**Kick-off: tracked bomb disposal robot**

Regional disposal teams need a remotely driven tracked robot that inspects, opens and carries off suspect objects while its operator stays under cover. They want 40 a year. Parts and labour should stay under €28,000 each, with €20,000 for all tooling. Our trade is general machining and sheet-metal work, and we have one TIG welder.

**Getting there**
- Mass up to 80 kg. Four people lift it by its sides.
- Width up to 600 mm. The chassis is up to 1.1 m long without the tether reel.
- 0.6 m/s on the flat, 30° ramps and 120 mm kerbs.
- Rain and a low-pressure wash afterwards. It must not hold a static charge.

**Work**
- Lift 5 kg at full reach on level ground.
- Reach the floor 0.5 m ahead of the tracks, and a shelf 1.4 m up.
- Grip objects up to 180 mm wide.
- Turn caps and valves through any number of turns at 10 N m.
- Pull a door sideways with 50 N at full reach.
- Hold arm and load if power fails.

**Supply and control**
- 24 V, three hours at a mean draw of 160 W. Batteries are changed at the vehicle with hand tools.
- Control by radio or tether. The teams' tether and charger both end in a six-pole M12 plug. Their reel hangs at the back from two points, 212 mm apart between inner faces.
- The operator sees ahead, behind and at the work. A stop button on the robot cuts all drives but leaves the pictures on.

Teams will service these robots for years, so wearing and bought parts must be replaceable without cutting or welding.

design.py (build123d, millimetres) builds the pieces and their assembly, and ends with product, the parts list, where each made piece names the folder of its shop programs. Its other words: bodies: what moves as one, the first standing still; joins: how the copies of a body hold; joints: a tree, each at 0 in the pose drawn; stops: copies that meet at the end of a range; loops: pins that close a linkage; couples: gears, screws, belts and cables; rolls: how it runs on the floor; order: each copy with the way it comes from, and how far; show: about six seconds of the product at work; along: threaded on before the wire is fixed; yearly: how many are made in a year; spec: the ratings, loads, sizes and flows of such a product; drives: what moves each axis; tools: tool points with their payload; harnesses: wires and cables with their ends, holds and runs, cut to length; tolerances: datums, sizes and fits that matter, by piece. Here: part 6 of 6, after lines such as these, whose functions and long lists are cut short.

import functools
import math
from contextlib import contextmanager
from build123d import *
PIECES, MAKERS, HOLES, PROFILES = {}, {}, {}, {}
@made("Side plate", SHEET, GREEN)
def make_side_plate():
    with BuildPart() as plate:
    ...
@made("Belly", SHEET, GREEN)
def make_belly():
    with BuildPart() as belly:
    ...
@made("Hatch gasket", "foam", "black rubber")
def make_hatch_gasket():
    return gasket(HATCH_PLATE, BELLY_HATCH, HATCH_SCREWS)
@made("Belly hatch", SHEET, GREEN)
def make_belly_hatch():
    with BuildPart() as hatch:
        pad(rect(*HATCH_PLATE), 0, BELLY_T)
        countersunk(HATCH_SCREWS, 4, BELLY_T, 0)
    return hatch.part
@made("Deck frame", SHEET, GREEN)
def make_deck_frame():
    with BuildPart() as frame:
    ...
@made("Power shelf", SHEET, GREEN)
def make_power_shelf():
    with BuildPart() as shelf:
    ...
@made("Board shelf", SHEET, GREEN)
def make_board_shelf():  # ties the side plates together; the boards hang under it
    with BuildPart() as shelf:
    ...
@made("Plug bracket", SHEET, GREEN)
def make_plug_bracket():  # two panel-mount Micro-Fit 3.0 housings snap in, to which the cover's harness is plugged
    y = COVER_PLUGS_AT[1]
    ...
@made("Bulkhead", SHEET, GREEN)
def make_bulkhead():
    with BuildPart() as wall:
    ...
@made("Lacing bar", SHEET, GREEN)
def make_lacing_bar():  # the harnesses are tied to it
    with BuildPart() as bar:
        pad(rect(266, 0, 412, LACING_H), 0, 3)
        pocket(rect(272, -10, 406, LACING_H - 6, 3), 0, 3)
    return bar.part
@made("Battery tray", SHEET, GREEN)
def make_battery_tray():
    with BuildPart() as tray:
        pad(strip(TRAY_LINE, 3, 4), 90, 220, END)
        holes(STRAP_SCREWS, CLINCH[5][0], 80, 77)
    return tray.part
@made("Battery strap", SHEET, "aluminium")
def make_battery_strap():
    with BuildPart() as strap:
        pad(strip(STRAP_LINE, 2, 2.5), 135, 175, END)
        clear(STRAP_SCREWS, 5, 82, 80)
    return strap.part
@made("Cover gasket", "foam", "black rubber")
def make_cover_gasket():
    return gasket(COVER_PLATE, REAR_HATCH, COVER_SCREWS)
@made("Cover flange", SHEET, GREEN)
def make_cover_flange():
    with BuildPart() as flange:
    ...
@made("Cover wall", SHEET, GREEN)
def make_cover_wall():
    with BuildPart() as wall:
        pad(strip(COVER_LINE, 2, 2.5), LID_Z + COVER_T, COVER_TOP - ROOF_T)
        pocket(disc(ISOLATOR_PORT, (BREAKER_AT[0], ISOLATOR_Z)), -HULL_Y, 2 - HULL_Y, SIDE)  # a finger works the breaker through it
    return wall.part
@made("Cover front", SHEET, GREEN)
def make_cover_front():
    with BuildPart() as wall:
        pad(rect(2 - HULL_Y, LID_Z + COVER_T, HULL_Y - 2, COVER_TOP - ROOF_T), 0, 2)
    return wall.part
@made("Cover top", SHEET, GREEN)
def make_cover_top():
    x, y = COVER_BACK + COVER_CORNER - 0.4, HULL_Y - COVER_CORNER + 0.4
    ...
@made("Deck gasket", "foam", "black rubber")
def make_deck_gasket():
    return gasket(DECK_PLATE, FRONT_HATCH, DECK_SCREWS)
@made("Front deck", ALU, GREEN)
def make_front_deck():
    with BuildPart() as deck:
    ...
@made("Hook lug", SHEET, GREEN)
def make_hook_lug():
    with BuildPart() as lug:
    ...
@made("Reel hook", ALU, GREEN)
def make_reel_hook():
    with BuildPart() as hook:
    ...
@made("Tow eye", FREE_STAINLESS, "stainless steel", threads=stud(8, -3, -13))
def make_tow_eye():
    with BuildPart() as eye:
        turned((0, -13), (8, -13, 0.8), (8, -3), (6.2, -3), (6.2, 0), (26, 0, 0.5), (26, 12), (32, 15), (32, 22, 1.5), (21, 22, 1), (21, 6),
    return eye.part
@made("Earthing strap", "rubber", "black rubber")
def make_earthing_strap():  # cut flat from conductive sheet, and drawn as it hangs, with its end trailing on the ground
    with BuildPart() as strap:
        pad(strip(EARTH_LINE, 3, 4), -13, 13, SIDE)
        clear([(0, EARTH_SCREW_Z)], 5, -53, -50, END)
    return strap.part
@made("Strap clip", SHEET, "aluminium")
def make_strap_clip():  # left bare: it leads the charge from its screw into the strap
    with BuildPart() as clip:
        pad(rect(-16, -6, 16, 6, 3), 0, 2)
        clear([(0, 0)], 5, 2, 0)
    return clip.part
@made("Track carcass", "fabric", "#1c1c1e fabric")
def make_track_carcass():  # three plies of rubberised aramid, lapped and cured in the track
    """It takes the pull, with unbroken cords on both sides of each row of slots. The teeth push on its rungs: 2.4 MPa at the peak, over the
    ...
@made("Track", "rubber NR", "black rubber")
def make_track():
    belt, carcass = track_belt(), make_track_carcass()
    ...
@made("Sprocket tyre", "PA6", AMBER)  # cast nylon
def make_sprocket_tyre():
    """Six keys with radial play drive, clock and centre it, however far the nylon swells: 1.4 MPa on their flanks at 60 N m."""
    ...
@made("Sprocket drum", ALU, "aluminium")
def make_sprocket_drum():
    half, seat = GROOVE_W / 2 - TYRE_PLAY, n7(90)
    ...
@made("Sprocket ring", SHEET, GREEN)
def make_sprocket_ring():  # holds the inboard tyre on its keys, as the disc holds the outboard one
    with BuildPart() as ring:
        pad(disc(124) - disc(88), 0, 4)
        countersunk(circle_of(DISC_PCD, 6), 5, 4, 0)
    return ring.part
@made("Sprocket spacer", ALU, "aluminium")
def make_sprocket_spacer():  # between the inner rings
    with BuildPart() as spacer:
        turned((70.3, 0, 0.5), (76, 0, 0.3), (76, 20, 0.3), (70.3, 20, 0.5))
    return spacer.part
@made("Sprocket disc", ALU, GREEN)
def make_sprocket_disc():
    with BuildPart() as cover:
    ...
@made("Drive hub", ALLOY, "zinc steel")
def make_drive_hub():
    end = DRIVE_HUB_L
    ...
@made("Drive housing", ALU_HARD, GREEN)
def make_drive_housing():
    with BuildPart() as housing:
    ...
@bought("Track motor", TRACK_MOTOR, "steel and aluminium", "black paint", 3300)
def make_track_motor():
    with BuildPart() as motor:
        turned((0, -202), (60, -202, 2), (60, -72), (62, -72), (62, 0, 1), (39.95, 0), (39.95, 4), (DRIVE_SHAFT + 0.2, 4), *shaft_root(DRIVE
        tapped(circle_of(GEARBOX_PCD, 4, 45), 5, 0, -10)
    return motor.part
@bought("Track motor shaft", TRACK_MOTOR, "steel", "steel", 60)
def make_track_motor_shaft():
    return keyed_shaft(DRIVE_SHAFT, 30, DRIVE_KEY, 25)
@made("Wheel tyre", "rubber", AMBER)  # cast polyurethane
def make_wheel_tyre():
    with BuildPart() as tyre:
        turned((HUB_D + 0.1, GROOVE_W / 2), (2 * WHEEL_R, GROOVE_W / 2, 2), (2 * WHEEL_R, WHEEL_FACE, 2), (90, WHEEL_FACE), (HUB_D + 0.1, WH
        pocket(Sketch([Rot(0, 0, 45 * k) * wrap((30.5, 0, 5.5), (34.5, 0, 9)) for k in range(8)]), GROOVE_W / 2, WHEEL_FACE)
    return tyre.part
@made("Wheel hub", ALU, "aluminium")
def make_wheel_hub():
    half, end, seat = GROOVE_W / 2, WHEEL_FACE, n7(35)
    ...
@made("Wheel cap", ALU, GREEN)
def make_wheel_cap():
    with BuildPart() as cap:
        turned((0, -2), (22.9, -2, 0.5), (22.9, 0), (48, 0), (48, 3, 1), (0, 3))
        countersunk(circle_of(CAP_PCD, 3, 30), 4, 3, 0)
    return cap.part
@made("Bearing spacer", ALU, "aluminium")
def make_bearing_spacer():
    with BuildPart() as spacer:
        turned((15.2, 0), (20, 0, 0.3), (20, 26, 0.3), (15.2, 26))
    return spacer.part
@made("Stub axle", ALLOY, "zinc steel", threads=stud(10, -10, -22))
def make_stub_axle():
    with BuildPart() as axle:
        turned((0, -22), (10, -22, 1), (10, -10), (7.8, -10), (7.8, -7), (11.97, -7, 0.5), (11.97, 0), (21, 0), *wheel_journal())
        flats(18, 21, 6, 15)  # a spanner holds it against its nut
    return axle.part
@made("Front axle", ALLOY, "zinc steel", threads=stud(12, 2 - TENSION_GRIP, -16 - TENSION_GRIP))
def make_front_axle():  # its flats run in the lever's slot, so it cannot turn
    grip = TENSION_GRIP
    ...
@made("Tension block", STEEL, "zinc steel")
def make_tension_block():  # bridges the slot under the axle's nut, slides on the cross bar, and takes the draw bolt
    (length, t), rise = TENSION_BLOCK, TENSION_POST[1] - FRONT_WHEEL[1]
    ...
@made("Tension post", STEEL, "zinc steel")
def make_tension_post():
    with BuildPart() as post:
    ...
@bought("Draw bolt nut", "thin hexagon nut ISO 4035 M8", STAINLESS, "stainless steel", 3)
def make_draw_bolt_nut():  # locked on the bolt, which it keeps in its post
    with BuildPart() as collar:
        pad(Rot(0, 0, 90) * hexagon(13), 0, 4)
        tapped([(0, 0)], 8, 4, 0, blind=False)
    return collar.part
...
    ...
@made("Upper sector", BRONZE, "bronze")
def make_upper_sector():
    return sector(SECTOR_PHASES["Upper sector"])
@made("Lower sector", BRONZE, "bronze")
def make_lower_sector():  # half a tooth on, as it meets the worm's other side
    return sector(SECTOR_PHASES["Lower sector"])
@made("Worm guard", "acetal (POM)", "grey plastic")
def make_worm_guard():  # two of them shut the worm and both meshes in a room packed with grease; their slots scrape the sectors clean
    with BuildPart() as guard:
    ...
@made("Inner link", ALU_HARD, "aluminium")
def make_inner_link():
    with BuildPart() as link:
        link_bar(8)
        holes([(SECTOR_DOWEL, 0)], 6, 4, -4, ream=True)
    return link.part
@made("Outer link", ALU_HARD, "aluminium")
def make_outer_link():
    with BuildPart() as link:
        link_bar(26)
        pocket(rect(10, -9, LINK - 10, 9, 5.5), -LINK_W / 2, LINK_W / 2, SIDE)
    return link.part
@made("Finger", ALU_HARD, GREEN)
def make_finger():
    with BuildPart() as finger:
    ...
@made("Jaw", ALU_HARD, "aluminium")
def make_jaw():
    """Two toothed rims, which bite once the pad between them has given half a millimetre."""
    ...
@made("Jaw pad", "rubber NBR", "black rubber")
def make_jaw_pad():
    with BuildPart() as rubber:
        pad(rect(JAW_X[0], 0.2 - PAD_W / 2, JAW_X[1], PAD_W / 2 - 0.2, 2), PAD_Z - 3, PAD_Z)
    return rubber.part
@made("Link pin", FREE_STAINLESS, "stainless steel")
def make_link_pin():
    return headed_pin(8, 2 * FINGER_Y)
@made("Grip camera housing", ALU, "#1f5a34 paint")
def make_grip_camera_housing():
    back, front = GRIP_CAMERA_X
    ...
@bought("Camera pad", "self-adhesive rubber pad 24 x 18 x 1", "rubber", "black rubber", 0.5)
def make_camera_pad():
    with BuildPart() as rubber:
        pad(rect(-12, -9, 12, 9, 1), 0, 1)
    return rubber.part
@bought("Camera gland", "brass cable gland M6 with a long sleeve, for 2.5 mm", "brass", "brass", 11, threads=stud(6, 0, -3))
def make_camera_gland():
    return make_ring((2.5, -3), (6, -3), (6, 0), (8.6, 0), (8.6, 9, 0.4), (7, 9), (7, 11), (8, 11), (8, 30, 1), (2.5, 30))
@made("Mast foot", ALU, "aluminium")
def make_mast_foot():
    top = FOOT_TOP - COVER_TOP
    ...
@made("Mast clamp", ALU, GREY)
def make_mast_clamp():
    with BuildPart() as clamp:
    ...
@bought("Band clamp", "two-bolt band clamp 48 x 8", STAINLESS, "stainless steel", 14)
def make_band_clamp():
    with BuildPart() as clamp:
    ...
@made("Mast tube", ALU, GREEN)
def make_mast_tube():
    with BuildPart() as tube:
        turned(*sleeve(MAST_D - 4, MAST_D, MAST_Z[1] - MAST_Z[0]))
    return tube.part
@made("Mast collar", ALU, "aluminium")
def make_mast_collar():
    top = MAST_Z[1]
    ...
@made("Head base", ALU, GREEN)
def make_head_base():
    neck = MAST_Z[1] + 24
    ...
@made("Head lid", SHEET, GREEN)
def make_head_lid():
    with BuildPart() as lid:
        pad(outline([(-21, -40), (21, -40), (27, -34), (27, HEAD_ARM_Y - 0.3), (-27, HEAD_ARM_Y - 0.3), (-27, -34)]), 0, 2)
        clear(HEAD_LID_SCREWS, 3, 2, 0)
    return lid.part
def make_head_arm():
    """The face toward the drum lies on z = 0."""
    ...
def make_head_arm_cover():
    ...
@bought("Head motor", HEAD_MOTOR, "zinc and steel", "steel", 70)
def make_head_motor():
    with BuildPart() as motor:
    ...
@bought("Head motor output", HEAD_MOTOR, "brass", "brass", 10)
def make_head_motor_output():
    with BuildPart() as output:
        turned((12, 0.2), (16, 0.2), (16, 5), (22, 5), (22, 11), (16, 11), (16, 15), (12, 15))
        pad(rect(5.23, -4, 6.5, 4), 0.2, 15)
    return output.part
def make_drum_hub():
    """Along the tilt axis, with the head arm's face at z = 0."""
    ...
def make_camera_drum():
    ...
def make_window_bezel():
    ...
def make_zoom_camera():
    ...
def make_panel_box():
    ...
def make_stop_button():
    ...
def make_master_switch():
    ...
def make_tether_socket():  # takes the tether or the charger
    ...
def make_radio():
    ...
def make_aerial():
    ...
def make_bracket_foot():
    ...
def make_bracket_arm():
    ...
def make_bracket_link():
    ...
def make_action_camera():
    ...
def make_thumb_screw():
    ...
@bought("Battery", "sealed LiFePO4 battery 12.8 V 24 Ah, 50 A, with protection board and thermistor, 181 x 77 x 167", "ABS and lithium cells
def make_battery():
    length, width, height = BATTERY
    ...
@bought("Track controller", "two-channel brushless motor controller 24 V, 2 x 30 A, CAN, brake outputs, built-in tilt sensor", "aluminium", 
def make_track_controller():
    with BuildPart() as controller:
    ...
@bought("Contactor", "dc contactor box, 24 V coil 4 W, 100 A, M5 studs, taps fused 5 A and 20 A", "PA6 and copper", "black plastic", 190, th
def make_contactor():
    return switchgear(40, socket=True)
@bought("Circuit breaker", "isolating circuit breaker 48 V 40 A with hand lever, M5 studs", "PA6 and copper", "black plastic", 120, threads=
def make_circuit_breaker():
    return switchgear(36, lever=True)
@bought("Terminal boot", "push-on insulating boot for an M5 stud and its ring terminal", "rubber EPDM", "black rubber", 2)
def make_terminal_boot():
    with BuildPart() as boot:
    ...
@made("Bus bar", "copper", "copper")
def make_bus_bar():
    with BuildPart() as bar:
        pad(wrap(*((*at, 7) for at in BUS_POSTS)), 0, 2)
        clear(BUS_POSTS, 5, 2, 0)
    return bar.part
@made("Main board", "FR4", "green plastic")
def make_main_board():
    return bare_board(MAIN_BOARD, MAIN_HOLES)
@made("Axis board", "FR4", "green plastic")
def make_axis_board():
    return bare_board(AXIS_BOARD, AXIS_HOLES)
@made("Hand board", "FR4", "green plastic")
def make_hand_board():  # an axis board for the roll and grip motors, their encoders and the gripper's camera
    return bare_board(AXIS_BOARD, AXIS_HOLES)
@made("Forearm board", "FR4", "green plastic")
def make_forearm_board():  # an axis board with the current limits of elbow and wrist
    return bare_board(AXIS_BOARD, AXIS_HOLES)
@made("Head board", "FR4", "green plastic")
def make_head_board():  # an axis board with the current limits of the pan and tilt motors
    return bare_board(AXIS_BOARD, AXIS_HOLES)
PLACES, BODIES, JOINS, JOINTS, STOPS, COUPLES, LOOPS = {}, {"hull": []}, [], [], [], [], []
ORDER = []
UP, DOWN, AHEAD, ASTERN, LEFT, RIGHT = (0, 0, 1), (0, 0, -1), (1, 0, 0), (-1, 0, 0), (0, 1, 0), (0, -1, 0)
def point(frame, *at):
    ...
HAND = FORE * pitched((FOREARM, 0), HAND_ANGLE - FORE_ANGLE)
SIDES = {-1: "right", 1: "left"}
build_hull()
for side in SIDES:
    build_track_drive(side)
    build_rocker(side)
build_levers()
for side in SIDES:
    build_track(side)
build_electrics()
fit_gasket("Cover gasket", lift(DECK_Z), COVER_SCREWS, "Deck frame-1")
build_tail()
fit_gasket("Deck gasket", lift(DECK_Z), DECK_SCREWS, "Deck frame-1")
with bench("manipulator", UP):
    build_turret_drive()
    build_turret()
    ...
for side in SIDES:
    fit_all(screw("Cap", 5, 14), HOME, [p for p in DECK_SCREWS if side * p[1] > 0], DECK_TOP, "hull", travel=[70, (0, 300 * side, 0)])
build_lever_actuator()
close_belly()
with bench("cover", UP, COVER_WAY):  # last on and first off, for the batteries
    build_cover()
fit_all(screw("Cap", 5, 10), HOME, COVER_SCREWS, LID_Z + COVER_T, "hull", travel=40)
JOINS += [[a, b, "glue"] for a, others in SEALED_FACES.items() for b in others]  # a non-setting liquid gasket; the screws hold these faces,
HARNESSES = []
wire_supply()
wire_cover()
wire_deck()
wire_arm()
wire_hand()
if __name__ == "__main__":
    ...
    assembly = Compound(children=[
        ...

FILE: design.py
        *[at * make_head_arm() for at in PLACES["Head arm"]],  # Head arm
        *[at * MAKERS["Cap screw M4x25"]() for at in PLACES["Cap screw M4x25"]],  # Cap screw M4x25
        *[at * make_drum_hub() for at in PLACES["Drum hub"]],  # Drum hub
        *[at * make_zoom_camera() for at in PLACES["Zoom camera"]],  # Zoom camera
        *[at * MAKERS["Countersunk screw M3x12"]() for at in PLACES["Countersunk screw M3x12"]],  # Countersunk screw M3x12
        *[at * make_camera_drum() for at in PLACES["Camera drum"]],  # Camera drum
        *[at * MAKERS["Camera window"]() for at in PLACES["Camera window"]],  # Camera window
        *[at * make_window_bezel() for at in PLACES["Window bezel"]],  # Window bezel
        *[at * make_head_arm_cover() for at in PLACES["Head arm cover"]],  # Head arm cover
        *[at * make_panel_box() for at in PLACES["Panel box"]],  # Panel box
        *[at * MAKERS["Vent membrane"]() for at in PLACES["Vent membrane"]],  # Vent membrane
        *[at * make_stop_button() for at in PLACES["Stop button"]],  # Stop button
        *[at * make_master_switch() for at in PLACES["Master switch"]],  # Master switch
        *[at * make_tether_socket() for at in PLACES["Tether socket"]],  # Tether socket
        *[at * make_radio() for at in PLACES["Radio"]],  # Radio
        *[at * make_aerial() for at in PLACES["Aerial"]],  # Aerial
        *[at * make_bracket_foot() for at in PLACES["Bracket foot"]],  # Bracket foot
        *[at * make_bracket_arm() for at in PLACES["Bracket arm"]],  # Bracket arm
        *[at * make_bracket_link() for at in PLACES["Bracket link"]],  # Bracket link
        *[at * make_thumb_screw() for at in PLACES["Thumb screw"]],  # Thumb screw
        *[at * make_action_camera() for at in PLACES["Action camera"]],  # Action camera
        *[at * MAKERS["Cap screw M5x10"]() for at in PLACES["Cap screw M5x10"]],  # Cap screw M5x10
    ])

product = {
    "name": "Tracked bomb disposal robot",
    "yearly": 40,
    "pieces": PIECES,
    "bodies": BODIES,
    "joins": JOINS,
    "joints": JOINTS,
    "stops": STOPS,
    "loops": LOOPS,
    "couples": COUPLES,
    "drives": [
        *({"joint": f"{side} sprocket", "by": [f"Track motor-{k}", f"Track motor shaft-{k}"], "rated": 40, "peak": 60, "speed": 450, "brake": True} for k, side in enumerate(SIDES.values(), 1)),
        {"joint": "track lever", "by": ["Lever actuator-1", "Lever actuator rod-1"], "rated": 120, "peak": 170, "speed": 7, "brake": True},  # a self-locking screw, not a brake
        {"joint": "turret", "by": ["Turret motor-1", "Turret motor shaft-1"], "rated": 80, "peak": 85, "speed": 10},  # 4 N m x 74 at 28%; the worm holds it; the controller keeps the arm off the mast
        {"joint": "shoulder", "by": ["Shoulder actuator-1", "Shoulder actuator rod-1"], "rated": 235, "peak": 330, "speed": 4, "brake": True},  # a self-locking screw, not a brake
        {"joint": "elbow", "by": ["Joint motor-1", "Joint motor shaft-1"], "rated": 108, "peak": 160, "speed": 12, "brake": True},  # the reducer's limit for the mean, and the board's 3.2 A
        {"joint": "wrist", "by": ["Joint motor-2", "Joint motor shaft-2"], "rated": 64, "peak": 80, "speed": 12, "brake": True},  # the board's 1.6 A
        {"joint": "gripper roll", "by": ["Roll motor-1", "Roll motor shaft-1"], "rated": 15, "peak": 18, "speed": 59, "brake": True},
        {"joint": "grip", "by": ["Grip motor-1", "Grip motor shaft-1"], "rated": 56, "peak": 59, "speed": 6.6},  # 3.6 N m x 50 at 33%, for both fingers; it is homed by shutting, and the measured current sets the grip
        {"joint": "pan", "by": ["Head motor-1", "Head motor output-1"], "rated": 1, "peak": 2, "speed": 40},
        {"joint": "tilt", "by": ["Head motor-2", "Head motor output-2"], "rated": 1, "peak": 2, "speed": 40},
    ],
    "rolls": {"along": AHEAD, "wheels": [[f"{name} sprocket", f"Sprocket tyre-{2 + side}"] for side, name in SIDES.items()]},
    "tools": [{"on": "Gripper nose-1", "at": point(HAND, 260, 0, 0), "payload_kg": 5}],
    "tolerances": {"together": [["Track lever", "Cross bar"], ["Drive hub", "Sprocket disc"], ["Turret base", "Shoulder cheek"]]},  # screwed together, reamed through the first, and kept as a marked set
    "harnesses": HARNESSES,
    "order": ORDER,
    "show": [
        {"move": {"roll": 300, "track lever": 2, "pan": -40, "tilt": 15}, "seconds": 1},
        {"move": {"track lever": 0, "turret": -40, "grip": 40, "elbow": 45, "wrist": -90}, "seconds": 1.5},
        {"move": {"shoulder": -38, "elbow": 75, "wrist": -120, "gripper roll": 90, "tilt": 30}, "seconds": 1.5},
        {"move": {"grip": -20}, "seconds": 0.7},
        {"move": {"shoulder": 10, "elbow": 50, "wrist": -70, "turret": 40, "gripper roll": 0, "pan": 20, "tilt": -10}, "seconds": 1.8},
    ],
    "spec": {"grams": 80000, "size": [None, None, None], "volts": 24, "run_hours": 3, "watts": 160},  # mean draw; the tracks take up to 940
}
